We need a six-rotor spraying drone for contractors and mid-size farms that treat plots a tractor can't reach. It should carry 10 litres (10 kg) of spray, take off at no more than 25 kg all up, and hover for 10.5 minutes with a full tank on about 3 kW. Our customers already own the batteries and chargers, so it has to run on two of their 22.2 V, 16 Ah packs in series (44.4 V). Each pack is 80 x 200 x 70 mm and weighs 2 kg. A full tank should be gone in under 5 minutes of spraying, over a strip at least 4 m wide.

One person sets it up at the field edge. With the propellers turning it must stay within 2.2 m across, and for the drive home it has to go into a pickup bed that is 1.1 m wide. Opening it, packing it up and changing batteries must all be done by hand without tools, and nothing may flop about on the road. It lives outdoors in sun, rain, dust and its own chemical mist, and gets rinsed down every evening.

Plan on 300 a year. I want parts and labour under 3,000 dollars without batteries, with tooling written off over three years, so be careful what you cut a tool for. We have a general machine shop with sheet metal, composites, 3D printing and an assembly bench. Suppliers nearby do castings, forgings, pressings, extrusions, electronics, and most kinds of plastic and rubber work.

---

## What 25 kg and 10 litres ask for

- Dry budget: 25 − 10 = 15 kg, of which the packs take 4 kg.
- Hover lift: 25 × 9.81 / 6 = 41 N a rotor.
- Energy: 44.4 V × 16 Ah = 710 Wh. 3 kW for 0.175 h takes 525 Wh, or 74%.
- Worst arm load: about 110 N a rotor at full speed, an estimate still to be tested.
- Spray: 10 litres in 5 minutes needs at least 2 L/min.

## Layout: wide in the air, narrow in the pickup

The rotors stand 702 mm from the centre and from each neighbour. Propellers of 584 mm leave 118 mm between tips and span 1,404 + 584 = 1,988 mm. Without blades the open aircraft still measures about 1.5 m, so the arms must fold.

| Choice | Taken | Alternative, and why it loses |
|---|---|---|
| Fold | Sideways, 120° about an upright pin, 405 mm out | Downward: the propellers would face outward, 405 + 82 = 487 mm from the centre, so at least 0.97 m wide, and the spray rods would point in at the tank |
| Tank | Low, between the legs, liquid centred 250 mm up | On the hub, about 650 mm up: with a 582 mm track the liquid's own tipping angle falls from 49° to 24° |
| Hub | Two routed plates 40 mm apart | One casting about 450 mm across: a large die for 300 a year |
| Spray | Four nozzles under the side and front rotors | A separate boom: a second structure to fold and carry |

Folded, the rotor axes lie 407 mm from the centre and the blades' outer edges reach about 460 mm, so the width is about 0.92 m.

## Arms that carry 110 N at 702 mm

Each inner tube is 30 × 1.5 mm and sits in two clamps, at radii of 118 and 190 mm. At the outer clamp's face the moment is 110 × 0.507 = 56 N m. The section modulus is 912 mm³, so the stress is 61 MPa against 600 MPa for the carbon-epoxy stock. Aluminium of the same size would weigh about 46 g more per inner tube.

The clamps stand between the plates, which share their load. Close-fitting cross screws and a root bolt keep each motor upright.

## A hinge without play or tools

At the split the moment is 110 × 0.297 = 33 N m. A fork and tongue turn on a 6 mm pin 26 mm to one side, and a hand screw locks the other side. The screw's 60° cone enters a seat set 0.1 mm further out than the screw, so tightening draws the two flanges together. Four turns free it, and a keeper screw holds it captive.

Two disc springs at 660 N press the tongue's friction lining on the fork. The lining gives 0.4 × 660 × 4.85 mm = 1.3 N m and the sleeve above the tongue about 0.2 N m, so 1.5 N m holds the folded arm while it is handled.

## What each axis needs and has

| Axis | Needs | Has |
|---|---|---|
| Rotor | about 1.1 N m at 3,800 rpm; × (6,200 / 3,800)² = 2.9 N m at full speed | 1.5 N m rated, 3 N m peak, too close to an estimated 2.9, so the torque must be measured and the speed capped if it is higher; two 626 bearings |
| Fold | 33 N m bending | flanges that butt 19 mm above the axis; pin and cone then pull about 0.9 kN each |
| Blade pivot | about 2.5 kN pull at 6,200 rpm | 5 mm shoulder screw held in hub and cap |
| Pump | 4 × 0.59 = 2.4 L/min at 3 bar | 5 L/min open flow |

At 180 rpm/V the motor would run unloaded at 7,990 rpm on 44.4 V. That leaves room above hover speed, so it drives the propeller directly. The bell works as a fan: air enters through the carrier's vents and leaves at the bell's rim.

## Tank, packs and legs

The tank's flanks run parallel to the legs, which lean 19°, and four lugs hang it from them. A channel in its top takes both packs on a tray. They lift over 12 mm lips and slide out at the tail once two hook-and-loop straps are open. Every screw into the tank sits in a brass insert in a blind socket, so no screw hole passes the tank's wall. A bead on the nose marks 10 litres.

## Processes at 300 a year

The cost aim puts tools where a machine holds many copies, or where the tool is simple.

| Pieces | Material | Process, and what it asks |
|---|---|---|
| Hub plates, deck | carbon-epoxy plate, 2 mm | routed; flat, no tool |
| Arm tubes, legs | carbon-epoxy tube | sawn and drilled in a jig |
| Clamps, mast foot | 6061-T6 | milled from flat bar; one constant section |
| Hinge halves | 6061-T6 | one extrusion for both, then milled |
| Lock screws | stainless 303 | turned, knurled |
| Pods | A380 | die-cast, 1,800 of each half; draft |
| Blades, skid tees, drop mounts | PA6-GF30 | injection moulded; draft |
| Canopy | ASA | vacuum formed on one raised tool; 3° draft |
| Tank | HDPE | rotationally moulded; 2.8 mm wall, rounded edges |
| Tank caps | PP | moulded, then threaded on the lathe |
| Tray, pump bracket | 5052-H32 | laser cut and bent |

Motors' active parts, controllers, avionics, pump, flow meter, nozzles, bearings, plugs and push-in fittings are bought.

## Leads and hoses across six folds

Heavy leads climb from the packs through membrane grommets to a distribution board on the lower plate, with a 150 A fuse between the packs. A power pair and a throttle lead run inside each arm, with slack laid in waves. They cross the split in a braided sleeve, over mouths rounded to 3 mm. Four arms carry an 8 mm hose in clips underneath; it slides as the arm folds.

## Assembly and service

1. Build the lower plate with clamps, board, fuse and main leads while the hub is open.
2. Add leg posts, upper plate, legs and skids.
3. Build each arm on the bench, its leads threaded through the rubber plug in its hub end before their connectors go on, push it into its clamps, fit the root bolt, and pinch it through holes in the upper plate.
4. Fit deck and avionics, then hang the finished tank.
5. Lay the hoses and fit drop rods, mast, packs, canopy and balanced propellers.

With the canopy off and the avionics deck unscrewed and lifted, an arm comes out after its root bolt, two pinch screws, power plug and throttle plug, with its hose released and, on the right arm, the mast taken off. Two screws free the canopy.

## Check against the brief

| Target | Verdict |
|---|---|
| 10 litres | Missed within 25 kg, which leaves 7.8 litres until the mass is shed; the tank has room, about 13.7 litres to the brim, so the operator must stop at 7.8 litres, below the present mark |
| 25 kg at take-off | Missed: the pieces add up to about 17.2 kg against the 15 kg budget, so 27.2 kg full. About 7.8 litres keeps it at 25 kg. Tank, pods and hub can't shed 2.2 kg alone, so it must come off the whole 17.2 − 4 = 13.2 kg without packs, or will the buyer take 7.8 litres, with the mark lowered to match? How much each piece can lose has still to be worked out, and the model below has neither lighter pieces nor a lower mark |
| 3 kW hover | Missed: about 3.5 kW at that mass; at 25 kg 3.5 × (25 / 27.2)^1.5 = 3.1 kW, so the 2.2 kg must come off for this too |
| 10.5 minutes with a full tank | To be tested: 3.5 kW × 0.175 h = 613 Wh, 86% of the charge |
| Customers' two packs | Met in size; 202 mm between the lips for 200 mm packs; the buyer must still say which plugs they carry |
| Tank empty in 5 minutes | To be tested: 10 / 2.4 = 4.2 minutes if the pump, rated 5 L/min in open flow, holds 3 bar at the nozzles |
| 4 m strip | To be tested; the nozzles span 1.4 m and the downwash must spread the rest |
| 2.2 m across, running | Met, 1.99 m |
| 1.1 m pickup bed | Met, about 0.92 m |
| No tools to fold or change packs | Met: six hand screws, two hook-and-loop straps and two plug pairs. Whether one person can lift the 13.2 kg without packs out of the pickup is to be tried |
| Nothing loose on the road | To be tested with hook-and-loop straps that are to come in the box and aren't in the model yet. Unstrapped, an arm of about 1.1 kg, acting 0.3 m from its pin, starts to swing at 1.5 / (1.1 × 0.3) = 4.5 m/s², about 0.5 g. A 3 m strap round the six folded pods holds the arms against their stops; in braking at 1 g each pod needs (1.1 × 9.81 × 0.3 − 1.5) / 0.28 = 6 N from it. The battery plugs and spray rods can sway too, and the rotors can turn, as both blades fold to one side. So a short strap round each arm holds its blades, two tie the plugs to the legs, and four the rods |
| Rain, sun, mist and rinsing | To be tested; hub sealed at its rim and grommets; the arm tubes would open into it when folded, so each has a rubber plug round its leads at the hub end, where they don't slide; circuit boards to be varnished after soldering, with their contacts masked, which the model doesn't show so far; pods drained |
| 300 a year | Not shown: that is 1,800 arms a year, and the shop's hours for them have still to be added up |
| 3,000 dollars | Not costed; parts, labour and a 900th of the tooling must be summed before release; routed plates, the formed canopy, the shared hinge extrusion and lathe-cut cap threads serve it |

Trade-offs, some still open:

- Hover draws about 80 A through plugs rated for 90 A, and a lasting load should keep to 80% of that, 72 A. At 25 kg it draws 80 × 3.1 / 3.5 = 71 A, but 3,100 / 42 = 74 A just before landing, which is over the limit. So the aircraft must not take off heavier, plugs rated for at least 74 / 0.8 = 93 A must replace these, and their heating must still be measured over a full hover.
- The packs have no protection board, so the flight controller must land the aircraft at 42 V.
- There is no stop button: the radio disarms, and pulling the battery plugs isolates. Those lie inside the propellers' ring, so the flight controller is set to stop the rotors itself if the radio fails on the ground. That must be tried with the blades off.
- Screws in the tank's inserts take only 0.5 N m (M4) or 0.8 N m (M5).
- A blade's eye 6 mm thick would see about 72 MPa at full speed, against 100 to 110 MPa for moist PA6-GF30, and a root must bear twice its pull. So the eye is 9 mm thick, on a 17 mm pivot, and thins gradually into the blade. With 2% more pull from its own mass it sees 72 × 6 / 9 × 1.02 = 49 MPa, or 98 MPa at twice the pull, with nothing in hand for nylon warmed by the sun. The eye must be thickened unless a spin test at twice the pull, warm and moist, can prove it, and show that so thick a moulding has no voids. Spin test, take-off mass, battery plugs, cost and the trial of the radio stop hold up the release.

design.py (build123d, millimetres) builds the pieces and their assembly, and ends with product, the parts list, where each made piece names the folder of its shop programs. Its other words: bodies: what moves as one, the first standing still; joins: how the copies of a body hold; joints: a tree, each at 0 in the pose drawn; stops: copies that meet at the end of a range; followers: pushed along until they touch; cables: drawn only; order: each copy with the way it comes from, and how far; show: about six seconds of the product at work; slings: cloth or cord fast to two bodies; carries: the load of its use; yearly: how many are made in a year; spec: the ratings, loads, sizes and flows of such a product; drives: what moves each axis; tools: tool points with their payload; balances: it walks, flies, swims or balances. Part 1 of 4:

FILE: design.py
"""Agricultural spraying hexacopter, 10 litres: plate hub, six folding arms, four drop nozzles. The tail faces -y."""

import functools
import math
from collections import namedtuple

from build123d import *


X, Y, Z = Vector(1, 0, 0), Vector(0, 1, 0), Vector(0, 0, 1)
UP = (Align.CENTER, Align.CENTER, Align.MIN)
SIDES = (1, -1)
G14_D, G14_PITCH = 13.16, 1.337  # G1/4 port
PITCH = {2.5: 0.45, 3: 0.5, 4: 0.7, 5: 0.8, 10: 1, 14: 1, G14_D: G14_PITCH}  # M10 and M14 are fine threads
CLEAR = {2.5: 2.9, 3: 3.4, 4: 4.5, 5: 5.5}
CLOSE = {3: 3.1, 5: 5.1}  # for the screws that clock an arm: its motor stands upright within 0.9 degrees
TANK_CLEAR, TANK_WASHER = 7, (12, 4.3, 1)  # M4 under large washers: the moulded tank's inserts lie up to 2.7 off their distance
LEAD_IN = 0.5
SOFT_GRIP = 0.4  # rubber is stretched or squeezed by this on the diameter
PUSH_GRIP = 0.1
Bore = namedtuple("Bore", "at way d depth kind", defaults=["drilled"])  # drilled, reamed, tapped (through) or blind (tapped)

# Arms
ARM_Z = 505
ROTOR_R = 702
FOLD_R = 405
TUBE_D, TUBE_WALL = 30, 1.5
INNER_TUBE_L, OUTER_TUBE_L = 300, 255
SPRAY_ARMS = 4  # the side and the front arms
ROTOR_ANGLES = (95, 100, 20, 55, 15, 130)

# Hub
PLATE_T = 2
HUB_GAP = 40  # between the plates
HUB_FLOOR = ARM_Z - HUB_GAP / 2
HUB_UNDER = HUB_FLOOR - PLATE_T
HUB_TOP = ARM_Z + HUB_GAP / 2 + PLATE_T
PLATE_INSET = 7
OPENING_D = 170
CLAMP_RS = (118, 190)
CLAMP_T, CLAMP_HALF, CLAMP_SCREW_Y = 10, 24, 20
PINCH_Y, PINCH_END, PINCH_TOP, PINCH_BOTTOM = 29.2, 33, 5, -8
SLIT = 1
ACCESS_D = 7  # over each pinch screw
SEAL_H, SEAL_INSETS = 3, (0.7, 12)  # sponge between the lower plate and the canopy
LEAD_GROMMETS = [(165, -40), (-165, -40), (165, 42)]
LEAD_GROMMET_D = 25
MAIN_WIRE, ARM_WIRE, PHASE_WIRE, ANTENNA_WIRE, THIN_WIRE = 6, 4, 3.5, 3, 2.5  # the first three are 8, 12 and 14 AWG
BOARD_LEAD_AT, FUSE_LEAD_AT, METER_LEAD_AT = (0, 4), (3, -3), (4, -5)  # in their grommets
MAIN_LEAD_Z = 511
SENSOR, SENSOR_AT, SENSOR_WINDOW, SENSOR_SCREW_Y = (12, 22, 34), (75, -28), 10, 7
SENSOR_SCREWS = [(SENSOR_AT[0], SENSOR_AT[1] + s * SENSOR_SCREW_Y) for s in SIDES]
PUMP_SOCKET_AT, PUMP_SOCKET_D = (102, -60), 12
AERIAL_AT, AERIAL_D = (135, 118), 6
FUSE, FUSE_Y, FUSE_EAR_T, FUSE_LEAD_Z = (54, 22, 20), -76, 3, HUB_FLOOR + 8
FUSE_SCREWS = [(s * 14, FUSE_Y - 17) for s in SIDES]
SPACER_L = 10
BOARD_R, BOARD_T, BOARD_SCREW_R, OUTLET_R = 63, 1.6, 55, 48
BOARD_TOP = HUB_FLOOR + SPACER_L + BOARD_T
XT60_PITCH, XT60_HOLE = 7.2, 4.5
INLET_PADS = [(14, -16), (-14, -16)]
PUMP_FEED_AT, MODULE_FEED_AT = (27, 4), (-6, -36)
DECK_TOP = HUB_TOP + SPACER_L + PLATE_T
DECK_SCREWS = [(sx * 29, sy * 96) for sx in SIDES for sy in SIDES]
DECK_SLOT_R = 76
TAPE_T = 1
CONTROLLER, MODULE, MODULE_Y = (50, 76, 16), (42, 34, 14), 116
PORT_Z = DECK_TOP + TAPE_T + 8
PORTS = [(25, 0, 0), (16, 38, 90), (-16, 38, 90), (-25, 0, 180), (-16, -38, 270), (16, -38, 270),  # throttles 1 to 6
         (0, 38, 90), (0, -38, 270), (25, 24, 0), (25, -24, 0), (-25, -24, 180)]  # receiver, power, antenna, pump, flow

# Canopy
CANOPY_Z, CANOPY_H, CANOPY_SHOULDER, CANOPY_BEVEL = 481, 81, 73, 24
CANOPY_SIDE, CANOPY_SIDE_HALF, CANOPY_LOBE, CANOPY_LOBE_HALF = 197, 72, 231, 27
CANOPY_WALL, CANOPY_DRAFT, CANOPY_EDGE = 1.5, 3, 7
CANOPY_LEAN = math.tan(math.radians(CANOPY_DRAFT))
NOTCH_D, NOTCH_Z, GROMMET_R = 35, ARM_Z - CANOPY_Z, 21
POST_FACE = CANOPY_SIDE - CANOPY_WALL - NOTCH_Z * CANOPY_LEAN
POST_L, POST_SCREW = 16, 10.5

# Fold hinge, about the split on the arm's axis
FLANGE_T, SOCKET_END, SOCKET_D, TUBE_STOP, HINGE_BORE = 14, 54, 36, 4, 24
SOCKET_BORE, MOUTH_R = TUBE_D + 0.1, 3  # the leads bend over the rounded mouths of the split faces
HINGE_SECTION = [(-36, -15, 1), (-17, -15, 8), (-10, -19, 3), (12, -19, 3), (32, -8, 3),
                 (32, 8, 3), (12, 19, 3), (-10, 19, 3), (-17, 15, 8), (-36, 15, 1)]
PIN_Y, PIN_D, PIN_L, PIN_LEAD_IN, KNUCKLE_R = -26, 6, 30, 0.3, 6.5
CHEEK_Y, KNUCKLE_FLAT_Y = -19, -20.2
# Two disc springs under the pin's head press a sleeve on the tongue, and the tongue's lining on the lower cheek: 1.5 N m holds the folded arm
TONGUE_T, LINING_T, LINING_D, LINING_BORE, DISC_FREE, DISC_FITTED = 15, 1, 13, 6.4, 1, 0.78
SLEEVE_SEAT, SLEEVE_L, PIN_PLAY = 8, 7.8, 0.04
DISC_Z = TONGUE_T / 2 + SLEEVE_L + DISC_FITTED
FORK_GAP = TONGUE_T + 2 * LINING_T
FOLD_RANGE = 120
EAR_L, EAR_END, EAR_HALF, EAR_BLEND, EAR_SCREW_Y, EAR_SEAT = 12, -25.5, 6, 8.5, -21.5, 5
EAR_X = SOCKET_END - EAR_L / 2
SPOT_D, CROSS_X, CROSS_SEAT = 6, 34, 17.8
SAW_D, SAW_X, SAW_Y = 50, 41, -38  # where the slitting saw stops
LOCK_X, LOCK_FACE, TAB_IN, TAB_OUT, TAB_END = 7, 23, 23.3, 32, 15
LOCK_M, LOCK_TURNS, LOCK_RELIEF_W, LOCK_RELIEF_D = 10, 4, 2, 8.4
CONE_ANGLE, CONE_SEAT_D, CONE_HOLE, CONE_REACH = 60, 8.4, 4.5, 3.7
CONE_DRAW = 0.1  # the tongue's seat lies so far outboard of the screw, whose cone thus draws the flanges together
CONE_SLOPE = math.tan(math.radians(CONE_ANGLE / 2))
KNOB_D, KNOB_T, KNOB_Y, KNOB_RIM_D, KNOB_RIM_T, KNOB_HOLLOW = 20, 8, TAB_OUT + 0.4, 26, 1.6, (15, 5.5)
DETENT_R, DETENT_HOLES, DETENT_HOLE, PLUNGER_M, PLUNGER_L, BALL_D, BALL_STROKE = 10, 12, 1.8, 4, 9, 2.5, 0.8
PELLET_D, PELLET_L, PELLET_Z = 3, 3, -6  # drags in the thread over the whole travel
KEEPER_D, KEEPER_THREAD = 4, 7  # its head stops the knob's rim, so that the screw is captive
KEEPER_X = LOCK_X - (KNOB_RIM_D + KEEPER_D) / 2 - 0.3
KEEPER_L = KNOB_Y - TAB_OUT + KNOB_RIM_T + LOCK_TURNS * PITCH[LOCK_M]

# Pod, about the motor's axis on the arm's axis
POD_R, POD_TOP, POD_BOTTOM, POD_WALL, POD_ROOF, POD_SPLIT, POD_DRAFT = 35.5, 18, 24, 2.5, 4, 0.2, 2.5
NECK_END, NECK_HALF = -100, 21
POD_TUBE_END = FOLD_R + TUBE_STOP + OUTER_TUBE_L - ROTOR_R
FIN_COUNT, FIN_PITCH, FIN_FIRST, FIN_T = 10, 6, -96, 2.8
POD_EAR_XS, POD_EAR_Y, POD_EAR_D, POD_EAR_SEAT, POD_EAR_TAPPED = (-93, -81, -45), 24.5, 8.5, 5, 7
POD_CROSS_X = -54
NOSE_X, NOSE_HALF = 36.5, 24
LENS, LENS_WALL, LENS_Z, LENS_SCREW = (42, 19, 8.5), 1.6, -10.5, 14
LAMP_BOARD, LAMP_LEAD_X, LAMP_LEAD_Y = (38, 15, 1), 1.5, -4.5
ESC = (52, 34, 18)
ESC_TOP = POD_WALL - POD_BOTTOM + ESC[2]
PHASE_PLUG, PHASE_PLUG_AT, PHASE_NOSE_L, PHASE_LOOP_R = (12, 21, 8.5), (-2, -9), 7, 14.2
DROP_SCREW_Y = 22
DRAIN_X, DRAIN_D = 29.5, 3.4  # lets out the rain that comes in through the motor

# Motor: 6215 stator, two 626 bearings
MOTOR_D, STATOR_D, STATOR_BORE, STACK_Z, STACK_H, SLOTS, POLES = 69.4, 62, 26, 27, 15, 24, 28
RING_BORE, RING_Z, RING_TOP, MAGNET_T = 66.6, 22.5, 47, 2
SHAFT_D, BEARING_D, BEARING_W, BEARING_ZS = 6, 19, 6, (17, 36)
BEARING_SEAT = BEARING_D + 0.02  # retaining compound sets while the wave spring preloads the bearings
WAVE_FREE, WAVE_FITTED, SHAFT_WAY_D = 1.6, 1, 15
PILOT_DEPTH = POD_TOP - BEARING_ZS[0] + WAVE_FITTED
PILOT_Z = POD_TOP - PILOT_DEPTH + 0.2
PILOT_D, LIP_D, CARRIER_DISC, CARRIER_BOSS_D, CARRIER_TOP = 24, 16, 21.5, 41, 43
MOTOR_SCREW_R, VENT_R, VENT_D, VENTS = 17, 26, 10, 8
BELL_UNDER, BELL_ROOF, BELL_TOP, PROP_Z, BELL_BOSS_D, BELL_RECESS_D, BELL_LAND_D = 43.5, 47, 52, 53, 32, 63, 9
FAN_SLOTS, FAN_SLOT_W, FAN_R, FAN_TOP = 12, 8, 21, 50  # the bell is a radial fan: in through the carrier's vents, up the stator, out at its rim
SHAFT_END, SHAFT_HEAD_D, SHAFT_HEAD_H, GROOVE_D, GROOVE_W, CIRCLIP_T = 14.5, 10, 3, 5.7, 0.8, 0.7

# Propeller, 23 x 8.8 inch
PROP_PITCH, PIVOT_R, PIVOT_D, PIVOT_L = 224, 30, 5, 17
ROOT_R, ROOT_L, ROOT_T, CAMBER = 15, 14, 9, 0.035
BUSH_D, BUSH_SEAT, BUSH_CORE = 10, 9.96, 9.4
WASHER_D, WASHER_BORE, WASHER_T = 20, 5.3, 1  # the pivot's lock nut draws cap and hub onto a washer each side of the root
BLADE_EDGE = 1  # thick enough to fill
HUB_BASE, HUB_STEP, HUB_BLOCK, HUB_END_R, HUB_CAP_T = 11.5, 6, 14, 10.5, 2
HUB_H = HUB_BASE + ROOT_T + 2 * WASHER_T
PIVOT_SEAT = HUB_H + HUB_CAP_T - PIVOT_L
PROP_SCREWS = [(sx * 8, sy * 8) for sx in SIDES for sy in SIDES]
# from the pivot, leading edge, trailing edge, thickness, share of the full pitch
BLADE_ROWS = [(11, 14, -14, 8.5, 0), (20, 13, -16, 6.5, 0.16), (32, 13, -21, 4.9, 0.52), (45, 16, -31, 4.6, 0.82),
              (63, 18, -36, 4.4, 1), (95, 18, -34, 4.1, 1), (135, 16, -30, 3.5, 1), (175, 14, -25, 3, 1),
              (215, 11, -20, 2.4, 1), (245, 8, -16, 2, 1), (257, 5, -14, 1.8, 1), (262, 0, -11, 1.6, 1)]

# Landing gear
SKID_X, SKID_L, SKID_WALL, LEG_Y, LEG_LEAN = 291, 584, 1, 82, 19
LEG_D, LEG_WALL, LEG_L, LEG_FOOT = 20, 1.5, 460, 12
FOAM_D, FOAM_WALL, FOAM_L, FOAM_Y = 38, 10, 165, 123  # stretched 2 mm over the skid
SKID_Z = FOAM_D / 2
LEG_SPAN = (HUB_UNDER - SKID_Z) / math.cos(math.radians(LEG_LEAN))
SEAT_HEAD_D, SEAT_HEAD_L, SEAT_D, SEAT_L, SEAT_CORE_D, SEAT_BOLT = 32, 14, 25, 50, 12, 36
SEAT_STOP = LEG_SPAN - LEG_FOOT - LEG_L
SEAT_SCREWS = [(sx * 8, sy * 8) for sx in SIDES for sy in SIDES]
LEG_POST_D, LEG_POST_WALL = 29, 1.5  # between the plates, which take a leg's moment as a couple
TEE_R, TEE_HALF, TEE_H, TEE_SPLIT, TEE_BOLT, TEE_EAR, TEE_EAR_T = 12.5, 23, 50, 0.2, 38, 16, 4
TEE_BOSS = TEE_R + 0.5
LUG_S, LUG_REACH, LUG_L, LUG_SCREW_Y, LUG_FOOT, LUG_EAR, LUG_CAP_T, LUG_SPLIT = 352, 42, 22, 15.5, 4, 6, 3.5, 0.5
LUG_W, LUG_KEEPER_X = 17, -31  # a screw through the lug's side stands behind the head of the tank's screw, which so cannot back out

# Tank
BELT_Z, SHOULDER_Z, CHANNEL_Z, SUMP_Z, NOSE_Z, NOSE_TOP = 243, 358, 325, 172, 350, 366
TANK_WALL, TANK_EDGE = 2.8, 10
CHANNEL_HALF, CHANNEL_END, CHANNEL_DRAFT, CHANNEL_CORNER = 94, 100, 5, 3
FILLER_Y, FILLER_D, SUMP_Y, SUMP_D = 192, 90, 88, 50
NECK_PITCH, TANK_NECK_H, NECK_LAND, NECK_THREAD, THREAD_RELIEF, NECK_FLANGE, NECK_PILOT = 3, 19, 6, 11, 5, 5, 3
CAP_WALL, CAP_DEPTH, CAP_DRAFT, CAP_RIBS, GASKET_T, VENT_HOLE = 2.5, 15, 0.7, 16, 2, 6
GASKET_SHEET = 2.4  # squeezed to GASKET_T
OUTLET_BOSS = 9
PORT_TOP = GASKET_T + OUTLET_BOSS
INSERT_SIZES, INSERT_ROOM = {4: (5.6, 8), 5: (6.4, 9.5)}, 2  # thread: socket's diameter, insert's length
INSERT_FLANGE_D, INSERT_FLANGE_T = 9, 1  # sunk flush: tray and pump bracket bear on it round their wide holes
STRAP_GROOVE, GROOVE_SLOPE = (180, 36, 4), 45  # in the channel's floor
LIQUID_Z, FULL_Z = 250, 299  # centre and level of 10 litres
FULL_MARK, MARK_SLOPE = (60, 4, 0.6), 65  # on the nose, under the filler


def tank_side(z):
    """Half the tank's width: its flanks run parallel to the legs."""
    lean = math.radians(LEG_LEAN)
    return SKID_X - (z - SKID_Z) * math.tan(lean) - LUG_REACH / math.cos(lean)


# height, half width, tail, front, front corners
TANK_ROWS = [(SUMP_Z, 40, 50, 126, 12), (205, 120, -140, 142, 35), (BELT_Z, tank_side(BELT_Z), -178, 170, 50),
             (SHOULDER_Z, tank_side(SHOULDER_Z), -158, 140, 35)]
NOSE_ROWS = [(212, 60, 90, 136, 0), (BELT_Z, 68, 90, 184, 0), (NOSE_Z, 62, 102, 256, 0), (NOSE_TOP, 61, 104, 254, 0)]
PACK, PACK_X, PACK_Y = (80, 200, 70), 40.5, -52
TRAY_T, TRAY_HALF, TRAY_BEND_R, TRAY_LIP = 1.2, 91, 1.5, (40, 12)  # the lips stop the packs fore and aft
TRAY_END = PACK[1] / 2 + 1 - TRAY_BEND_R
TRAY_SCREWS = [(sx * 84.5, PACK_Y + sy * 83) for sx in SIDES for sy in SIDES]
TRAY_TOP, PAD, PAD_X = CHANNEL_Z + TRAY_T, (15, 190, 1), 25  # two foam strips keep each pack off the metal
PACK_Z = TRAY_TOP + PAD[2]
STRAP_YS, STRAP_W, STRAP_T, STRAP_SLOT = [PACK_Y + s * 49 for s in SIDES], 20, 2, 5
PLUG_S, PLUG_Y, PLUG_HALF, XT90_PITCH = 400, -96, 28, 11

# Pump and liquid path
PUMP_BACK, PUMP_Y, PUMP_Z = -165, -189, 190
PUMP_PORT, PUMP_BOSS = (52, -12, 10), 30
PUMP_FEET, PUMP_FOOT_T = [(sx * 33, z) for sx in SIDES for z in (-6, -26)], 4
BRACKET_T, BRACKET_HALF, BRACKET_R, BRACKET_CORNER, BRACKET_FLANGE, BRACKET_LEG = 2.5, 40, 3, 5, 76, 54
BRACKET_SCREWS = [(sx * 22, s) for sx in SIDES for s in (42, 66)]
METER_S, METER_TURN = 212, 25
TEE_AT = Vector(-118, -25, 162)
BRANCHES = [((197, -25, 262), 0), ((-218, -25, 208), -50)]
MAIN_HOSE_D, ARM_HOSE_D, DROP_HOSE_D = 12, 8, 6
FITTING_REACH, FITTING_GRIP, BRANCH_HALF, COLLAR_T, COLLAR_SLEEVE = 23, 13, 8, 3, 4
HOSE_Z, HOSE_CLIP_RS, HOSE_CLIP_W, HOSE_CLIP_HALF, HOSE_CLIP_SCREW_Z = -32, (312, 530), 8, 4, -22
UNION_X, UNION_Z = -83, -39
DROP_FLANGE_R, DROP_FLANGE_T, DROP_SPIGOT, DROP_ROOT_D, DROP_ROOT_L, DROP_BOLT = 14, 3, 18, 22, 44, 10
ROD_D, ROD_WALL, ROD_L, ROD_SLOT, ROD_SLOT_Z = 16, 1.5, 140, (30, 8), -45
NOZZLE_M, NOZZLE_STEM = 14, 12  # M14 x 1, round a 6 mm push-in port
DROP_ROOT_WALL = (DROP_ROOT_D - ROD_D + SOFT_GRIP) / 2
DROP_ROOT_Z = -POD_BOTTOM - DROP_FLANGE_T
ROD_Z = DROP_ROOT_Z - DROP_ROOT_L + DROP_SPIGOT
VALVE_Z = -21

# Antenna mast
MAST_R, MAST_D, MAST_WALL, MAST_L, MAST_Z = 332, 8, 2, 150, 24
FOOT_T, FOOT_H, FOOT_HALF, FOOT_SCREW_Z = 11, 44, 8, 35


def polar(r, degrees):
    return r * math.cos(math.radians(degrees)), r * math.sin(math.radians(degrees))


def spot(place, *point):
    """A point of a placed piece, in the product's frame."""
    return (place * Pos(*point)).position


def heading(place, way):
    return spot(place, *way) - place.position


def outline(points, plane=Plane.XY):
    """A closed sketch through (u, v) or (u, v, corner radius)."""
    with BuildSketch(plane) as sketch:
        with BuildLine():
            Polyline([p[:2] for p in points], close=True)
        make_face()
        for u, v, radius in (p for p in points if len(p) == 3):
            fillet(sketch.vertices().sort_by_distance((u, v, 0))[0], radius)
    return sketch.sketch


def turned(points, mode=Mode.ADD):
    """Revolves a half section of (radius, z) about z."""
    revolve(outline(points, Plane.XZ), Axis.Z, mode=mode)


def rod(at, way, d, length, mode=Mode.ADD):
    with Locations(Plane(origin=at, z_dir=way).location):
        Cylinder(d / 2, length, align=UP, mode=mode)


def cone(at, way, d0, d1, length, mode=Mode.ADD):
    with Locations(Plane(origin=at, z_dir=way).location):
        Cone(d0 / 2, d1 / 2, length, align=UP, mode=mode)


def boss(at, way, d, length, draft, mode=Mode.ADD):
    cone(at, way, d, d - 2 * length * math.tan(math.radians(draft)), length, mode)


def hole(at, way, d, depth):
    rod(at, way, d, depth, Mode.SUBTRACT)


def lead_in(at, way, d, size=LEAD_IN):
    cone(at, way, d + 2 * size, d, size, Mode.SUBTRACT)


def block(xs, ys, zs, mode=Mode.ADD):
    with Locations(tuple(sum(span) / 2 for span in (xs, ys, zs))):
        Box(*(abs(b - a) for a, b in (xs, ys, zs)), mode=mode)


def drill(bores):
    cuts = [(bore, bore.d, bore.depth) for bore in bores]
    cuts += [(bore, bore.d - PITCH[bore.d], bore.depth + 3 * PITCH[bore.d]) for bore in bores if bore.kind == "blind"]
    if cuts:
        add([Solid.make_cylinder(d / 2, depth, Plane(origin=bore.at, z_dir=bore.way)) for bore, d, depth in cuts], mode=Mode.SUBTRACT)


def drilled(blank, bores):
    with BuildPart() as piece:
        add(blank)
        drill(bores)
    return piece.part


def tube(d, wall, length, bores=(), way=Z):
    with BuildPart() as piece:
        rod((0, 0, 0), way, d, length)
        hole((0, 0, 0), way, d - 2 * wall, length)
        drill(bores)
    return piece.part


def plate(sketch, thickness=PLATE_T):
    with BuildPart() as piece:
        extrude(sketch, thickness, dir=Z)
    return piece.part


def round_piece(points):
    with BuildPart() as piece:
        turned(points)
    return piece.part


# Places
ARMS = [Rot(0, 0, 60 * k) * Pos(0, 0, ARM_Z) for k in range(6)]
CLAMPS = [arm * Pos(r, 0, 0) for arm in ARMS for r in CLAMP_RS]
PINCH_SCREWS = [tuple(spot(clamp, 0, PINCH_Y, 0))[:2] for clamp in CLAMPS]
ROOT_BOLTS = [polar(CLAMP_RS[0], 60 * k) for k in range(6)]
HINGES = [arm * Pos(FOLD_R, 0, 0) for arm in ARMS]
KNOBS = [hinge * Pos(LOCK_X, KNOB_Y, 0) * Rot(-90, 0, 0) for hinge in HINGES]
PODS = [arm * Pos(ROTOR_R, 0, 0) for arm in ARMS]
ROTORS = [pod * Rot(0, 0, angle - 60 * k) for k, (pod, angle) in enumerate(zip(PODS, ROTOR_ANGLES))]
PIVOTS = [rotor * Rot(0, 0, turn) * Pos(PIVOT_R, 0, PROP_Z + HUB_BASE) for rotor in ROTORS for turn in (0, 180)]
DROPS = PODS[:SPRAY_ARMS]
NOZZLES = [pod * Pos(0, 0, ROD_Z - ROD_L) for pod in DROPS]
HOSE_CLIPS = [arm * Pos(r, 0, 0) for arm in ARMS[:SPRAY_ARMS] for r in HOSE_CLIP_RS]
LEGS = [Pos(sx * SKID_X, sy * LEG_Y, SKID_Z) * Rot(0, 0, 90 - 90 * sx) * Rot(0, -LEG_LEAN, 0) for sx in SIDES for sy in SIDES]
SEATS = [leg * Pos(0, 0, LEG_SPAN) for leg in LEGS]
SEAT_FACE = Rot(0, LEG_LEAN, 0)
LUGS = [leg * Pos(0, 0, LUG_S) for leg in LEGS]
SKID_ENDS = [Pos(sx * SKID_X, 0, SKID_Z) * Rot(0, -sx * LEG_LEAN, 0) * Rot(-90 * sy, 0, 0) for sx in SIDES for sy in SIDES]
POSTS = [Rot(0, 0, turn) * Pos(POST_FACE, 0, ARM_Z) for turn in (90, 270)]
POST_WAY = heading(Rot(0, -CANOPY_DRAFT, 0), X)
MAST = ARMS[0] * Pos(MAST_R, 0, 0)
LAMP = Pos(NOSE_X, 0, -POD_SPLIT) * Rot(0, POD_DRAFT, 0) * Pos(0, 0, LENS_Z) * Plane.YZ.location
BOARD_SCREWS = [polar(BOARD_SCREW_R, 30 + 60 * k) for k in range(6)]
OUTLETS = [Rot(0, 0, 60 * k) * Pos(OUTLET_R, 0, BOARD_TOP) for k in range(6)]
SIGNAL_PLUGS = [Pos(x, y, PORT_Z) * Rot(0, 0, turn) for x, y, turn in PORTS]
MOTOR_SCREWS = [polar(MOTOR_SCREW_R, 45 + 90 * k) for k in range(4)]
PUMP = Pos(0, PUMP_Y, PUMP_Z)
METER = LEGS[3] * Pos(0, 0, METER_S) * Rot(0, 0, 180 - METER_TURN)
BRANCH_PLACES = [Pos(*at) * Rot(0, lean, 0) for at, lean in BRANCHES]
FILLER = Pos(0, FILLER_Y, NOSE_TOP + TANK_NECK_H)
SUMP = Pos(0, SUMP_Y, SUMP_Z - TANK_NECK_H) * Rot(180, 0, 0)
ELBOW = SUMP * Pos(0, 0, PORT_TOP)
MAIN_PLUGS = [Pos(0, PLUG_Y + LEG_Y, 0) * Pos(spot(leg, LEG_D / 2 + 9, 0, PLUG_S)) * Rot(0, -sx * LEG_LEAN, 0) for sx, leg in zip(SIDES, LEGS[1::2])]


def on(at, way):
    """The place of a screw, nut or insert whose head looks that way."""
    return Plane(origin=at, z_dir=way).location


def tail_facet(row, x, z):
    """A place on the tank's tail between that row and the next, looking outward."""
    (z0, _, y0, *_), (z1, _, y1, *_) = TANK_ROWS[row:row + 2]
    return Plane(origin=(x, y0 + (y1 - y0) * (z - z0) / (z1 - z0), z), x_dir=X, z_dir=(0, z0 - z1, y1 - y0)).location


BELLY_SLOPE = math.degrees(math.atan2(TANK_ROWS[1][0] - SUMP_Z, TANK_ROWS[0][2] - TANK_ROWS[1][2]))
BELLY = Pos(0, TANK_ROWS[1][2], TANK_ROWS[1][0]) * Rot(-BELLY_SLOPE, 0, 0)
BRACKET_SEAT = BELLY * Pos(0, (PUMP_BACK - BELLY.position.Y) / math.cos(math.radians(BELLY_SLOPE)), 0)
HANGERS = [lug * on((-LUG_REACH, 0, 0), X) for lug in LUGS]
FLANGED_INSERTS = [Pos(x, y, CHANNEL_Z) for x, y in TRAY_SCREWS] + [BRACKET_SEAT * on((x, s, 0), -Z) for x, s in BRACKET_SCREWS]
INSERTS = ([tail_facet(2, sx * x, 303) for sx in SIDES for x in (40, 64)] + [tail_facet(1, sx * 112, 224) for sx in SIDES]
           + [leg * on((-LUG_REACH, -sx * 72, 268), X) for sx, leg in zip(SIDES, LEGS[1::2])])


# Hub
def hub_corners(inset):
    """The lobed hexagon of the canopy's rim, moved inward."""
    corners = []
    for k in range(6):
        corners += [spot(Rot(0, 0, 60 * k), CANOPY_LOBE, s * CANOPY_LOBE_HALF, 0) for s in (-1, 1)]
        corners += [spot(Rot(0, 0, 60 * k + 30), CANOPY_SIDE, s * CANOPY_SIDE_HALF, 0) for s in (-1, 1)]
    inward = [Z.cross(b - a).normalized() for a, b in zip(corners, corners[1:] + corners[:1])]
    moved = [p + (m + n) * (inset / (1 + m.dot(n))) for p, m, n in zip(corners, inward[-1:] + inward[:-1], inward)]
    return [(p.X, p.Y) for p in moved]


def hub_rim(inset):
    return outline([(*p, 6) for p in hub_corners(inset)])


def hub_plate_sketch(upper):
    rim = hub_rim(PLATE_INSET)
    screws = [spot(clamp, 0, s * CLAMP_SCREW_Y, 0) for clamp in CLAMPS for s in SIDES] + [spot(post, -POST_SCREW, 0, 0) for post in POSTS]
    screws += [spot(seat * SEAT_FACE, x, y, 0) for seat in SEATS for x, y in SEAT_SCREWS]
    holes = [((p.X, p.Y), CLEAR[3]) for p in screws] + [(p, CLEAR[5]) for p in ROOT_BOLTS]
    if upper:
        holes += [((0, 0), OPENING_D)] + [(p, CLEAR[3]) for p in DECK_SCREWS] + [(p, ACCESS_D) for p in PINCH_SCREWS]
    else:
        holes += [(p, CLEAR[3]) for p in BOARD_SCREWS + FUSE_SCREWS + SENSOR_SCREWS] + [(p, LEAD_GROMMET_D) for p in LEAD_GROMMETS]
        holes += [(PUMP_SOCKET_AT, PUMP_SOCKET_D + 0.5), (AERIAL_AT, AERIAL_D + 0.5)]
    with BuildSketch() as sketch:
        add(rim)
        for at, d in holes:
            with Locations(at):
                Circle(d / 2, mode=Mode.SUBTRACT)
    return sketch.sketch


def make_lower_hub_plate():
    return plate(hub_plate_sketch(upper=False))


def make_upper_hub_plate():
    return plate(hub_plate_sketch(upper=True))


def make_rim_seal():
    """Its lip sticks under the lower plate; the canopy squeezes what stands out."""
    outer, inner, rebate = (hub_rim(inset) for inset in (*SEAL_INSETS, PLATE_INSET))
    with BuildPart() as piece:
        extrude(outer, SEAL_H, dir=-Z)
        extrude(inner, SEAL_H, dir=-Z, mode=Mode.SUBTRACT)
        extrude(rebate, PLATE_T, dir=-Z, mode=Mode.SUBTRACT)
    return piece.part


def make_avionics_deck():
    """Narrow at both ends, so that root bolts and pinch screws stay open from above."""
    quarter = [(94, 42), (37, 96), (25, 112), (25, 138)]
    half = quarter + [(-x, y) for x, y in reversed(quarter)]
    rim = outline([(s * x, s * y, 10) for s in SIDES for x, y in half])
    with BuildSketch() as sketch:
        add(rim)
        with PolarLocations(DECK_SLOT_R, 12):
            SlotOverall(24, 10, rotation=90, mode=Mode.SUBTRACT)  # for the leads
        with Locations(DECK_SCREWS):
            Circle(CLEAR[3] / 2, mode=Mode.SUBTRACT)
    return plate(sketch.sketch)


PINCH_BORES = [Bore((0, PINCH_Y, PINCH_TOP), -Z, CLEAR[3], PINCH_TOP), Bore((0, PINCH_Y, -SLIT / 2), -Z, 3, -PINCH_BOTTOM, "tapped")]
CLAMP_SECTION = [(-CLAMP_HALF, -HUB_GAP / 2, 1), (CLAMP_HALF, -HUB_GAP / 2, 1), (CLAMP_HALF, PINCH_BOTTOM, 2.2), (PINCH_END, PINCH_BOTTOM, 1),
                 (PINCH_END, PINCH_TOP, 1), (CLAMP_HALF, PINCH_TOP, 2.2), (CLAMP_HALF, HUB_GAP / 2, 1), (-CLAMP_HALF, HUB_GAP / 2, 1),
                 (-CLAMP_HALF, 8, 2), (-19, 0, 6), (-CLAMP_HALF, -8, 2)]
CLAMP_BORES = PINCH_BORES + [Bore((0, 0, s * HUB_GAP / 2), Z * -s, CLOSE[5], 8) for s in SIDES] + [
    Bore((0, sy * CLAMP_SCREW_Y, s * HUB_GAP / 2), Z * -s, 3, 9, "blind") for s in SIDES for sy in SIDES]


def pinch_ring(section, thickness, bores):
    """A slit block that a screw draws shut round the arm tube."""
    with BuildPart() as piece:
        extrude(outline(section, Plane.YZ), thickness / 2, both=True)
        hole((-thickness / 2, 0, 0), X, TUBE_D, thickness)
        lead_in((thickness / 2, 0, 0), -X, TUBE_D)
        drill(bores)
        block((-thickness, thickness), (0, PINCH_END), (-SLIT / 2, SLIT / 2), Mode.SUBTRACT)
    return piece.part


def make_root_clamp():
    return pinch_ring(CLAMP_SECTION, CLAMP_T, CLAMP_BORES)


POST_BORES = [Bore((0, 0, 0), -POST_WAY, 3, 8, "blind")] + [Bore((-POST_SCREW, 0, s * HUB_GAP / 2), Z * -s, 3, 9, "blind") for s in SIDES]


def make_canopy_post():
    half = HUB_GAP / 2
    with BuildPart() as piece:
        extrude(outline([(-POST_L, -half), (half * CANOPY_LEAN, -half), (-half * CANOPY_LEAN, half), (-POST_L, half)], Plane.XZ), CLAMP_T / 2, both=True)
        drill(POST_BORES)
    return piece.part


def canopy_body(wall, below=0):
    """The canopy as a solid, that much inside its skin and that far below its rim."""
    levels = [(-below, wall - below * CANOPY_LEAN), (CANOPY_SHOULDER - 0.75 * wall, wall + (CANOPY_SHOULDER - 0.75 * wall) * CANOPY_LEAN),
              (CANOPY_H - wall, CANOPY_BEVEL + 0.2 * wall)]
    with BuildPart() as body:
        loft([outline(hub_corners(inset), Plane.XY.offset(z)) for z, inset in levels], ruled=True)
        fillet([e for e in body.edges() if e.center().Z > 1], CANOPY_EDGE - wall / 2)
    return body.part


def make_canopy():
    skin, room = canopy_body(0), canopy_body(CANOPY_WALL, below=1)
    with BuildPart() as piece:
        add(skin)
        add(room, mode=Mode.SUBTRACT)
        with BuildSketch(*(Plane.YZ.rotated((0, 0, 60 * k)).offset(CANOPY_LOBE + 1) for k in range(6))):
            SlotCenterToCenter(2 * NOTCH_Z, NOTCH_D, rotation=90)
        extrude(amount=-8, mode=Mode.SUBTRACT)
        drill(CANOPY_BORES)
    return piece.part


CANOPY_BORES = [Bore(spot(post, *(POST_WAY * 3)) - Z * CANOPY_Z, heading(post, -POST_WAY), CLEAR[3], 5) for post in POSTS]


def make_arm_grommet():
    """Its apron, toward +x, shuts the canopy's notch down to the rim seal."""
    bore = (TUBE_D - SOFT_GRIP) / 2
    with BuildPart() as piece:
        block((2, HUB_GAP / 2), (-NOTCH_D / 2, NOTCH_D / 2), (-3, 0))
        hole((0, 0, 0), -Z, TUBE_D, 3)
        turned([(bore, -6), (NOTCH_D / 2, -6, 0.5), (NOTCH_D / 2, 0), (GROMMET_R, 0), (GROMMET_R, 3, 1.5), (bore, 3)])
    return piece.part


def make_distribution_board():
    pins = [spot(outlet, 0, s * XT60_PITCH / 2, 0) for outlet in OUTLETS for s in SIDES]
    with BuildSketch() as sketch:
        Circle(BOARD_R)
        with Locations(BOARD_SCREWS):
            Circle(1.6, mode=Mode.SUBTRACT)
        with Locations([(p.X, p.Y) for p in pins] + INLET_PADS):
            Circle(XT60_HOLE / 2, mode=Mode.SUBTRACT)
    return plate(sketch.sketch, BOARD_T)


# Arms
INNER_TUBE_R = FOLD_R - TUBE_STOP - INNER_TUBE_L
INNER_TUBE_BORES = [Bore((CLAMP_RS[0] - INNER_TUBE_R, 0, TUBE_D / 2), -Z, CLOSE[5], TUBE_D + 1),
                    Bore((FOLD_R - CROSS_X - INNER_TUBE_R, 0, TUBE_D / 2), -Z, CLOSE[3], 4)]
OUTER_TUBE_BORES = [Bore((x - TUBE_STOP, 0, TUBE_D / 2), -Z, CLOSE[3], 4) for x in (CROSS_X, ROTOR_R + POD_CROSS_X - FOLD_R)]


def make_inner_arm_tube():
    return tube(TUBE_D, TUBE_WALL, INNER_TUBE_L, INNER_TUBE_BORES, X)


def make_outer_arm_tube():
    return tube(TUBE_D, TUBE_WALL, OUTER_TUBE_L, OUTER_TUBE_BORES, X)


def knuckle_sketch(side):
    """A knuckle and its web from above. The fork's (side -1) has a heel, on which the folded arm stops."""
    heel = [spot(Pos(0, PIN_Y, 0) * Rot(0, 0, -FOLD_RANGE), t, CHEEK_Y - PIN_Y, 0) for t in (0.5, 7)]
    back = heel[1].Y if side < 0 else PIN_Y - KNUCKLE_R
    nose = [(heel[1].X, back), (heel[0].X, heel[0].Y), (KNUCKLE_R, PIN_Y), (0, PIN_Y)] if side < 0 else [(0, back)]
    web = outline([(0, CHEEK_Y), (side * FLANGE_T, CHEEK_Y), (side * FLANGE_T, back, 4), *nose])
    with BuildSketch() as sketch:
        with Locations((0, PIN_Y)):
            Circle(KNUCKLE_R)
        with Locations((0, KNUCKLE_FLAT_Y)):
            Rectangle(2 * KNUCKLE_R, KNUCKLE_R, align=(Align.CENTER, Align.MIN), mode=Mode.SUBTRACT)
        add(web)
    return sketch.sketch


CONE_SEAT = (LOCK_X + CONE_DRAW, LOCK_FACE, 0)
LOCK_BORES = [Bore((LOCK_X, TAB_OUT, 0), -Y, LOCK_M, TAB_OUT - TAB_IN, "tapped"), Bore((LOCK_X - DETENT_R, TAB_OUT, 0), -Y, PLUNGER_M, PLUNGER_L + 1.5, "blind"),
              Bore((KEEPER_X, TAB_OUT, 0), -Y, 3, KEEPER_THREAD + 1, "blind")]


def hinge_half(side):
    """The fork (side -1, on the inner tube) or the tongue (side 1): one extruded section, with a pinch socket for the tube."""
    plan = [(0, CHEEK_Y), (0, LOCK_FACE), (FLANGE_T, LOCK_FACE), (FLANGE_T, CHEEK_Y)] if side > 0 else [
        (0, CHEEK_Y), (0, TAB_IN), (TAB_END, TAB_IN), (TAB_END, TAB_OUT), (-FLANGE_T, TAB_OUT), (-FLANGE_T, CHEEK_Y)]
    cheeks = [(-FORK_GAP / 2, FORK_GAP / 2)] if side < 0 else [(s * TONGUE_T / 2, s * PIN_L) for s in SIDES]
    mouth, ear_x = (side * SOCKET_END, 0, 0), side * EAR_X
    with BuildPart() as piece:
        extrude(outline(plan), PIN_L, both=True)
        extrude(knuckle_sketch(side), PIN_L, both=True)
        extrude(outline(HINGE_SECTION, Plane.YZ), SOCKET_END, both=True, mode=Mode.INTERSECT)
        for zs in cheeks:
            block((-SOCKET_END, SOCKET_END), (2 * PIN_Y, CHEEK_Y), zs, Mode.SUBTRACT)
        rod(mouth, X * -side, SOCKET_D, SOCKET_END - FLANGE_T)
        extrude(ear_sketch(Plane.YZ.offset(side * SOCKET_END)), EAR_L, dir=X * -side)
        hole(mouth, X * -side, SOCKET_BORE, SOCKET_END - TUBE_STOP)
        hole(mouth, X * -side, HINGE_BORE, SOCKET_END)
        fillet([edge for edge in piece.edges().filter_by(GeomType.CIRCLE) if edge.arc_center.length < 0.01], MOUTH_R)
        lead_in(mouth, X * -side, SOCKET_BORE)
        with BuildSketch():
            SlotCenterPoint((side * SOCKET_END, SAW_Y), (side * SAW_X, SAW_Y), SAW_D)
        extrude(amount=SLIT / 2, both=True, mode=Mode.SUBTRACT)
        hole((0, PIN_Y, PIN_L), -Z, PIN_D, 2 * PIN_L)
        hole((ear_x, EAR_SCREW_Y, EAR_SEAT), Z, SPOT_D, SOCKET_D)
        hole((ear_x, EAR_SCREW_Y, EAR_SEAT), -Z, CLEAR[3], EAR_SEAT)
        hole((ear_x, EAR_SCREW_Y, 0), -Z, 3, SOCKET_D / 2)
        hole((side * CROSS_X, 0, CROSS_SEAT), Z, SPOT_D, 2)
        hole((side * CROSS_X, 0, CROSS_SEAT), -Z, 3, 5)
        if side < 0:
            hole((0, PIN_Y, 0), Z, SLEEVE_SEAT, PIN_L)
            lead_in((0, PIN_Y, PIN_L / 2), -Z, SLEEVE_SEAT, PIN_LEAD_IN)
            drill(LOCK_BORES)
        else:
            lead_in((0, PIN_Y, TONGUE_T / 2), -Z, PIN_D, PIN_LEAD_IN)
            hole(CONE_SEAT, -Y, CONE_HOLE, LOCK_FACE - HINGE_BORE / 2)
            cone(CONE_SEAT, -Y, CONE_SEAT_D, CONE_HOLE, (CONE_SEAT_D - CONE_HOLE) / 2 / CONE_SLOPE, Mode.SUBTRACT)
    return piece.part


def ear_sketch(plane=Plane.XY):
    with BuildSketch(plane) as sketch:
        Circle(SOCKET_D / 2)
        Rectangle(-EAR_END, 2 * EAR_HALF, align=(Align.MAX, Align.CENTER))
        fillet(sketch.vertices().group_by(Axis.X)[1], EAR_BLEND)
        fillet(sketch.vertices().group_by(Axis.X)[0], 1)
    return sketch.sketch


def make_hinge_fork():
    return hinge_half(-1)


def make_hinge_tongue():
    return hinge_half(1)


SLEEVE_D = SLEEVE_SEAT - PIN_PLAY


def make_hinge_sleeve():
    return tube(SLEEVE_D, (SLEEVE_D - PIN_D) / 2, SLEEVE_L)


CONE_R = CONE_SEAT_D / 2 - CONE_DRAW  # at the tongue's face
LOCK_THREAD_END = LOCK_FACE + (LOCK_M / 2 - CONE_R) / CONE_SLOPE - KNOB_Y
LOCK_PROFILE = [(CONE_R - CONE_REACH * CONE_SLOPE, LOCK_FACE - CONE_REACH - KNOB_Y), (LOCK_M / 2, LOCK_THREAD_END), (LOCK_M / 2, 0), (KNOB_RIM_D / 2, 0)]
KNOB_PROFILE = [(KNOB_D / 2 - LEAD_IN, KNOB_T), (KNOB_D / 2, KNOB_T - LEAD_IN), (KNOB_D / 2, KNOB_RIM_T), (KNOB_RIM_D / 2, KNOB_RIM_T)]
PELLET_FLOOR = (LOCK_M + SOFT_GRIP) / 2 - PELLET_L
DETENTS = [polar(DETENT_R, 360 / DETENT_HOLES * k) for k in range(DETENT_HOLES)]
KNOB_BORES = [Bore((x, y, 0), Z, DETENT_HOLE, 0.8) for x, y in DETENTS] + [Bore((LOCK_M / 2, 0, PELLET_Z), -X, PELLET_D, LOCK_M / 2 - PELLET_FLOOR)]


def grooved(profile, d, zs, width):
    """A solid turned piece with a groove of that diameter just below each z."""
    with BuildPart() as piece:
        turned([(0, profile[0][1]), *profile, (0, profile[-1][1])])
        for z in zs:
            turned([(d / 2, z - width), (d, z - width), (d, z), (d / 2, z)], Mode.SUBTRACT)
    return piece.part


def make_lock_screw():
    blank = grooved(LOCK_PROFILE + KNOB_PROFILE[::-1], LOCK_RELIEF_D, [0], LOCK_RELIEF_W)
    return drilled(blank, KNOB_BORES + [Bore((0, 0, KNOB_T), -Z, *KNOB_HOLLOW)])


def hose_clip_moulding():
    with BuildPart() as piece:
        with BuildSketch(Plane.YZ):
            Circle(TUBE_D / 2 + 2)
            Rectangle(2 * HOSE_CLIP_HALF, -HOSE_Z, align=(Align.CENTER, Align.MAX))
            with Locations((0, HOSE_Z)):
                Circle(ARM_HOSE_D / 2 + 2.2)
        extrude(amount=HOSE_CLIP_W / 2, both=True, taper=0.5)
        for s in SIDES:
            boss((0, 0, 0), X * s, TUBE_D, HOSE_CLIP_W / 2, -0.5, Mode.SUBTRACT)
            lead_in((s * HOSE_CLIP_W / 2, 0, 0), X * -s, TUBE_D)
            boss((0, 0, HOSE_Z), X * s, ARM_HOSE_D + 0.4, HOSE_CLIP_W / 2, -0.5, Mode.SUBTRACT)
            loft([outline([(-w, 0), (w, 0), (w, HOSE_Z), (-w, HOSE_Z)], Plane.YZ.offset(x)) for w, x in ((0.9, 0), (1, s * HOSE_CLIP_W / 2))], mode=Mode.SUBTRACT)
    return piece.part


def make_hose_clip():
    return drilled(hose_clip_moulding(), HOSE_CLIP_BORES)


HOSE_CLIP_BORES = [Bore((0, -HOSE_CLIP_HALF, HOSE_CLIP_SCREW_Z), Y, CLEAR[3], 2 * HOSE_CLIP_HALF + 1)]
FOOT_SECTION = [(-18.5, -18.5, 18), (18.5, -18.5, 6), (18.5, PINCH_BOTTOM, 3.2), (PINCH_END, PINCH_BOTTOM, 1), (PINCH_END, PINCH_TOP, 1),
                (21, PINCH_TOP, 3.2), (FOOT_HALF, 20, 6), (FOOT_HALF, FOOT_H, 1), (-FOOT_HALF, FOOT_H, 1), (-FOOT_HALF, 19, 6), (-18.5, 8, 14)]
FOOT_BORES = PINCH_BORES + [Bore((0, 0, FOOT_H), -Z, MAST_D + 0.1, FOOT_H - MAST_Z), Bore((0, -FOOT_HALF, FOOT_SCREW_Z), Y, 3, 5, "tapped")]


def make_mast_foot():
    return pinch_ring(FOOT_SECTION, FOOT_T, FOOT_BORES)


def make_mast():
    return tube(MAST_D, MAST_WALL, MAST_L)


# Pods
def pod_plan(inset, z):
    """The cup's outline with the flat nose for the lamp."""
    reach = math.hypot(NOSE_X - inset, NOSE_HALF - inset)
    touch = math.degrees(math.atan2(NOSE_HALF - inset, NOSE_X - inset) + math.acos((POD_R - inset) / reach))
    with BuildSketch(Plane.XY.offset(z)) as sketch:
        with BuildLine():
            arc = CenterArc((0, 0), POD_R - inset, touch, 360 - 2 * touch)
            Polyline(arc @ 1, (NOSE_X - inset, inset - NOSE_HALF), (NOSE_X - inset, NOSE_HALF - inset), arc @ 0)
        make_face()
        fillet(sketch.vertices().group_by(Axis.X)[-1], 4 - inset)
    return sketch.sketch


def pod_ears(side):
    """Place (x, y) and whether it is tapped: four screws go in from above, two from below."""
    return [(x, s * POD_EAR_Y, (x == POD_EAR_XS[-1]) == (side > 0)) for x in POD_EAR_XS for s in SIDES]


@functools.cache
def pod_skin(side):
    """The outside of the pod's top (side 1) or bottom: cup, finned neck and ears."""
    way, split = Z * side, side * POD_SPLIT
    face = Plane(origin=(0, 0, split), x_dir=X, z_dir=way)
    ridge = [(NECK_HALF, 0), (NECK_HALF - 0.5, side * 10), (11, side * POD_TOP), (-11, side * POD_TOP), (0.5 - NECK_HALF, side * 10), (-NECK_HALF, 0)]
    with BuildPart() as skin:
        with BuildSketch(face):
            with Locations([(FIN_FIRST + k * FIN_PITCH, 0) for k in range(FIN_COUNT)]):
                Rectangle(FIN_T, 3 * NECK_HALF)
        extrude(amount=POD_TOP, taper=1.8)
        extrude(outline([(NECK_END - 1, -9), (0, -9), (0, 9), (NECK_END - 1, 9)], face), POD_TOP, dir=way, taper=POD_DRAFT)
        block((NECK_END - 1, 0), (-NECK_HALF - 1, NECK_HALF + 1), (split, side * 3))
        rod((NECK_END - 1, 0, 0), X, TUBE_D + 2 * POD_WALL, 1 - NECK_END)
        extrude(outline(ridge, Plane.YZ), 2 - NECK_END, dir=-X, mode=Mode.INTERSECT)
        extrude(outline([(NECK_END, -30), (0, -30), (0, 30), (NECK_END, 30)], face), POD_BOTTOM, dir=way, taper=3, mode=Mode.INTERSECT)
        if side > 0:
            boss((0, 0, split), way, 2 * POD_R - 0.4, POD_TOP - POD_SPLIT, 2)
            extrude(pod_plan(0, split), POD_WALL, dir=way, taper=POD_DRAFT)
        else:
            add(pod_cup(0))
        for x, y, tapped in pod_ears(side):
            with BuildSketch(Plane(origin=(x, math.copysign(POD_EAR_Y - 6, y), split), x_dir=X, z_dir=way)):
                SlotCenterToCenter(12, POD_EAR_D, rotation=90)
            extrude(amount=(POD_EAR_TAPPED if tapped else POD_EAR_SEAT) - POD_SPLIT, taper=3)
    return skin.part


def pod_cup(wall):
    with BuildPart() as cup:
        extrude(-pod_plan(wall, -POD_SPLIT).face(), POD_BOTTOM - POD_SPLIT - wall, taper=POD_DRAFT)
        fillet(cup.edges().group_by(Axis.Z)[0], 0.5 if wall else 2.5)
    return cup.part


def pod_casting(side):
    skin, cup = pod_skin(side), pod_cup(POD_WALL)
    with BuildPart() as casting:
        add(skin)
        if side > 0:
            turned([(0, 0), (POD_R - POD_WALL, 0), (POD_R - POD_WALL - 0.7, POD_TOP - POD_ROOF, 1.5), (0, POD_TOP - POD_ROOF)], Mode.SUBTRACT)
        else:
            add(cup, mode=Mode.SUBTRACT)
            for s in SIDES:
                boss((0, s * DROP_SCREW_Y, POD_WALL - POD_BOTTOM), Z, 8, 5.5, 5)
        hole((NECK_END - 1, 0, 0), X, TUBE_D, POD_TUBE_END - NECK_END + 1.5)
        cone((POD_TUBE_END + 0.5, 0, 0), X, TUBE_D, HINGE_BORE, 3, Mode.SUBTRACT)
        hole((POD_TUBE_END, 0, 0), X, HINGE_BORE, 12)
    return casting.part


def pod_bores(side):
    bores = [Bore((x, y, side * POD_SPLIT), Z * side, *((3, POD_EAR_TAPPED, "tapped") if tapped else (CLEAR[3], POD_EAR_TAPPED))) for x, y, tapped in pod_ears(side)]
    if side > 0:
        return bores + [Bore((POD_CROSS_X, 0, POD_TOP), -Z, 3, 4, "tapped")]
    inward = heading(LAMP, -Z)
    bores += [Bore((0, s * DROP_SCREW_Y, -POD_BOTTOM), Z, 3, 8, "tapped") for s in SIDES] + [Bore((DRAIN_X, 0, -POD_BOTTOM), Z, DRAIN_D, POD_WALL + 1)]
    return bores + [Bore(spot(LAMP, s * LENS_SCREW, 0, 0), inward, 2.5, 3, "tapped") for s in SIDES] + [Bore(spot(LAMP, 0, LAMP_LEAD_Y, 0), inward, 8, 4)]


def pod_half(side):
    casting = pod_casting(side)
    with BuildPart() as piece:
        add(casting)
        drill(pod_bores(side))
        if side > 0:
            for at, d in [((0, 0), SHAFT_WAY_D), ((-VENT_R, 0), VENT_D)] + [(at, CLEAR[4]) for at in MOTOR_SCREWS]:
                hole((*at, POD_TOP), -Z, d, POD_ROOF + 1)
            hole((0, 0, POD_TOP), -Z, PILOT_D, PILOT_DEPTH)  # its floor backs the wave spring
    return piece.part


def make_pod_top():
    return pod_half(1)


def make_pod_bottom():
    return pod_half(-1)


def lens_body(wall):
    with BuildPart() as body:
        with BuildSketch():
            RectangleRounded(LENS[0] - 2 * wall, LENS[1] - 2 * wall, 4 - wall)
        extrude(amount=LENS[2] - wall, taper=3)
        fillet(body.edges().group_by(Axis.Z)[-1], 2.8 - wall)
    return body.part

def make_lamp_lens():
    skin, room = lens_body(0), lens_body(LENS_WALL)
    with BuildPart() as piece:
        add(skin)
        add(room, mode=Mode.SUBTRACT)
        for s in SIDES:
            boss((s * LENS_SCREW, 0, LAMP_BOARD[2]), Z, 5.4, LENS[2] - LENS_WALL - LAMP_BOARD[2], -2)  # holds the board down
            boss((s * LENS_SCREW, 0, LENS[2]), -Z, CLEAR[2.5], LENS[2], -0.6, Mode.SUBTRACT)
    return piece.part


def make_lamp_board():
    with BuildSketch() as sketch:
        RectangleRounded(*LAMP_BOARD[:2], 2.5)
        with Locations([(s * LENS_SCREW, 0) for s in SIDES]):
            Circle(1.35, mode=Mode.SUBTRACT)
    return plate(sketch.sketch, LAMP_BOARD[2])


# Motors and propellers
CARRIER_UNDER = [(PILOT_D / 2 - 0.02 - LEAD_IN, PILOT_Z), (PILOT_D / 2 - 0.02, PILOT_Z + LEAD_IN), (PILOT_D / 2 - 0.02, POD_TOP),
                 (MOTOR_D / 2 - LEAD_IN, POD_TOP), (MOTOR_D / 2, POD_TOP + LEAD_IN), (MOTOR_D / 2, CARRIER_DISC)]
CARRIER_OVER = [(STATOR_BORE / 2 - 0.02 - LEAD_IN, CARRIER_TOP), (STATOR_BORE / 2 - 0.02, CARRIER_TOP - LEAD_IN), (STATOR_BORE / 2 - 0.02, STACK_Z),
                (CARRIER_BOSS_D / 2, STACK_Z), (CARRIER_BOSS_D / 2, CARRIER_DISC)]
CARRIER_INSIDE = [(BEARING_SEAT / 2 + LEAD_IN, PILOT_Z), (BEARING_SEAT / 2, PILOT_Z + LEAD_IN), (BEARING_SEAT / 2, BEARING_ZS[1] + BEARING_W),
                  (LIP_D / 2, BEARING_ZS[1] + BEARING_W), (LIP_D / 2, CARRIER_TOP)]
VENT_ANGLES = [180 + 360 / VENTS * k for k in range(1, VENTS)]
FAN_ANGLES = [360 / FAN_SLOTS * k for k in range(FAN_SLOTS)]


def radial_slots(r, width, angles, z):
    """Slots from that radius out through the motor's rim."""
    with BuildSketch(Plane.XY.offset(z)) as sketch:
        for angle in angles:
            SlotCenterPoint(polar(MOTOR_D / 2, angle), polar(r, angle), width)
    return sketch.sketch


def make_stator_carrier():
    with BuildPart() as piece:
        turned(CARRIER_UNDER + CARRIER_OVER[::-1] + CARRIER_INSIDE[::-1])
        for x, y in MOTOR_SCREWS:
            hole((x, y, POD_TOP), Z, 4, STACK_Z - POD_TOP)
        extrude(radial_slots(VENT_R, VENT_D, VENT_ANGLES, POD_TOP), CARRIER_DISC - POD_TOP, dir=Z, mode=Mode.SUBTRACT)  # they let air in and water out
        hole((-VENT_R, 0, POD_TOP), Z, VENT_D, CARRIER_DISC - POD_TOP)  # for the phase leads
    return piece.part


SPACER_D, SPACER_BORE = BELL_LAND_D, SHAFT_D + 0.1
BEARING_GAP = BEARING_ZS[1] - BEARING_ZS[0] - BEARING_W


def make_bearing_spacer():
    """Between the inner rings: it passes on the preload, and backs the upper ring while the shaft is pressed in."""
    return tube(SPACER_D, (SPACER_D - SPACER_BORE) / 2, BEARING_GAP)


BELL_LAND_Z = BEARING_ZS[1] + BEARING_W
BELL_BELOW = [(BELL_LAND_D / 2, BELL_LAND_Z), (BELL_LAND_D / 2, BELL_UNDER), (RING_BORE / 2 - 0.02 - LEAD_IN, BELL_UNDER),
              (RING_BORE / 2 - 0.02, BELL_UNDER + LEAD_IN), (RING_BORE / 2 - 0.02, RING_TOP), (MOTOR_D / 2, RING_TOP)]
BELL_ABOVE = [(BELL_BOSS_D / 2, PROP_Z), (BELL_BOSS_D / 2 + 3, BELL_TOP), (MOTOR_D / 2 - 3, BELL_TOP), (MOTOR_D / 2, BELL_TOP - 1.5)]
BELL_BORE = SHAFT_D - 0.02  # press fit on the ground shaft


def make_motor_bell():
    with BuildPart() as piece:
        turned([(BELL_BORE / 2, PROP_Z), (BELL_BORE / 2, BELL_LAND_Z)] + BELL_BELOW + BELL_ABOVE[::-1])
        turned([(BELL_BOSS_D / 2, BELL_UNDER), (BELL_RECESS_D / 2, BELL_UNDER), (BELL_RECESS_D / 2, BELL_ROOF), (BELL_BOSS_D / 2, BELL_ROOF)], Mode.SUBTRACT)
        extrude(radial_slots(FAN_R, FAN_SLOT_W, FAN_ANGLES, BELL_UNDER), FAN_TOP - BELL_UNDER, dir=Z, mode=Mode.SUBTRACT)
        lead_in((0, 0, PROP_Z), -Z, BELL_BORE)
        for x, y in PROP_SCREWS:
            hole((x, y, PROP_Z), -Z, 3, PROP_Z - BELL_UNDER)
    return piece.part


SHAFT_HEAD_R = SHAFT_HEAD_D / 2 - 0.02
SHAFT_GROOVES = (BEARING_ZS[0], PROP_Z)  # DIN 471 groove, and the grinding relief under the head
SHAFT_PROFILE = [(SHAFT_D / 2 - LEAD_IN, SHAFT_END), (SHAFT_D / 2, SHAFT_END + LEAD_IN), (SHAFT_D / 2, PROP_Z), (SHAFT_HEAD_R, PROP_Z), (SHAFT_HEAD_R, PROP_Z + SHAFT_HEAD_H)]


def make_motor_shaft():
    return grooved(SHAFT_PROFILE, GROOVE_D, SHAFT_GROOVES, GROOVE_W)


def propeller_hub_sketch():
    with BuildSketch() as sketch:
        SlotCenterToCenter(2 * PIVOT_R, 2 * HUB_END_R)
        RectangleRounded(2 * HUB_BLOCK, 2 * HUB_BLOCK, 5)
        fillet([v for v in sketch.vertices() if abs(abs(v.Y) - HUB_END_R) < 0.01 and abs(v.X) < HUB_BLOCK + 1], 5.5)
        Circle(SHAFT_HEAD_D / 2, mode=Mode.SUBTRACT)
        with Locations(PROP_SCREWS):
            Circle(CLEAR[3] / 2, mode=Mode.SUBTRACT)
    return sketch.sketch


def make_propeller_hub():
    with BuildPart() as piece:
        extrude(propeller_hub_sketch(), HUB_H, dir=Z)
        for s in SIDES:
            block((s * HUB_BLOCK, s * 2 * PIVOT_R), (-PIVOT_R, PIVOT_R), (HUB_BASE, HUB_H), Mode.SUBTRACT)
            block((s * HUB_BLOCK, s * 2 * PIVOT_R), (-PIVOT_R, PIVOT_R), (0, HUB_STEP), Mode.SUBTRACT)  # room for the pivot's nut
            hole((s * PIVOT_R, 0, 0), Z, PIVOT_D, HUB_BASE)
            lead_in((s * PIVOT_R, 0, HUB_BASE), -Z, PIVOT_D, PIN_LEAD_IN)
        lead_in((0, 0, 0), Z, SHAFT_HEAD_D)
    return piece.part


HUB_CAP_BORES = [Bore((s * PIVOT_R, 0, HUB_CAP_T), -Z, PIVOT_D + 0.1, HUB_CAP_T + 1) for s in SIDES]


def make_propeller_hub_cap():
    return drilled(plate(propeller_hub_sketch(), HUB_CAP_T), HUB_CAP_BORES)
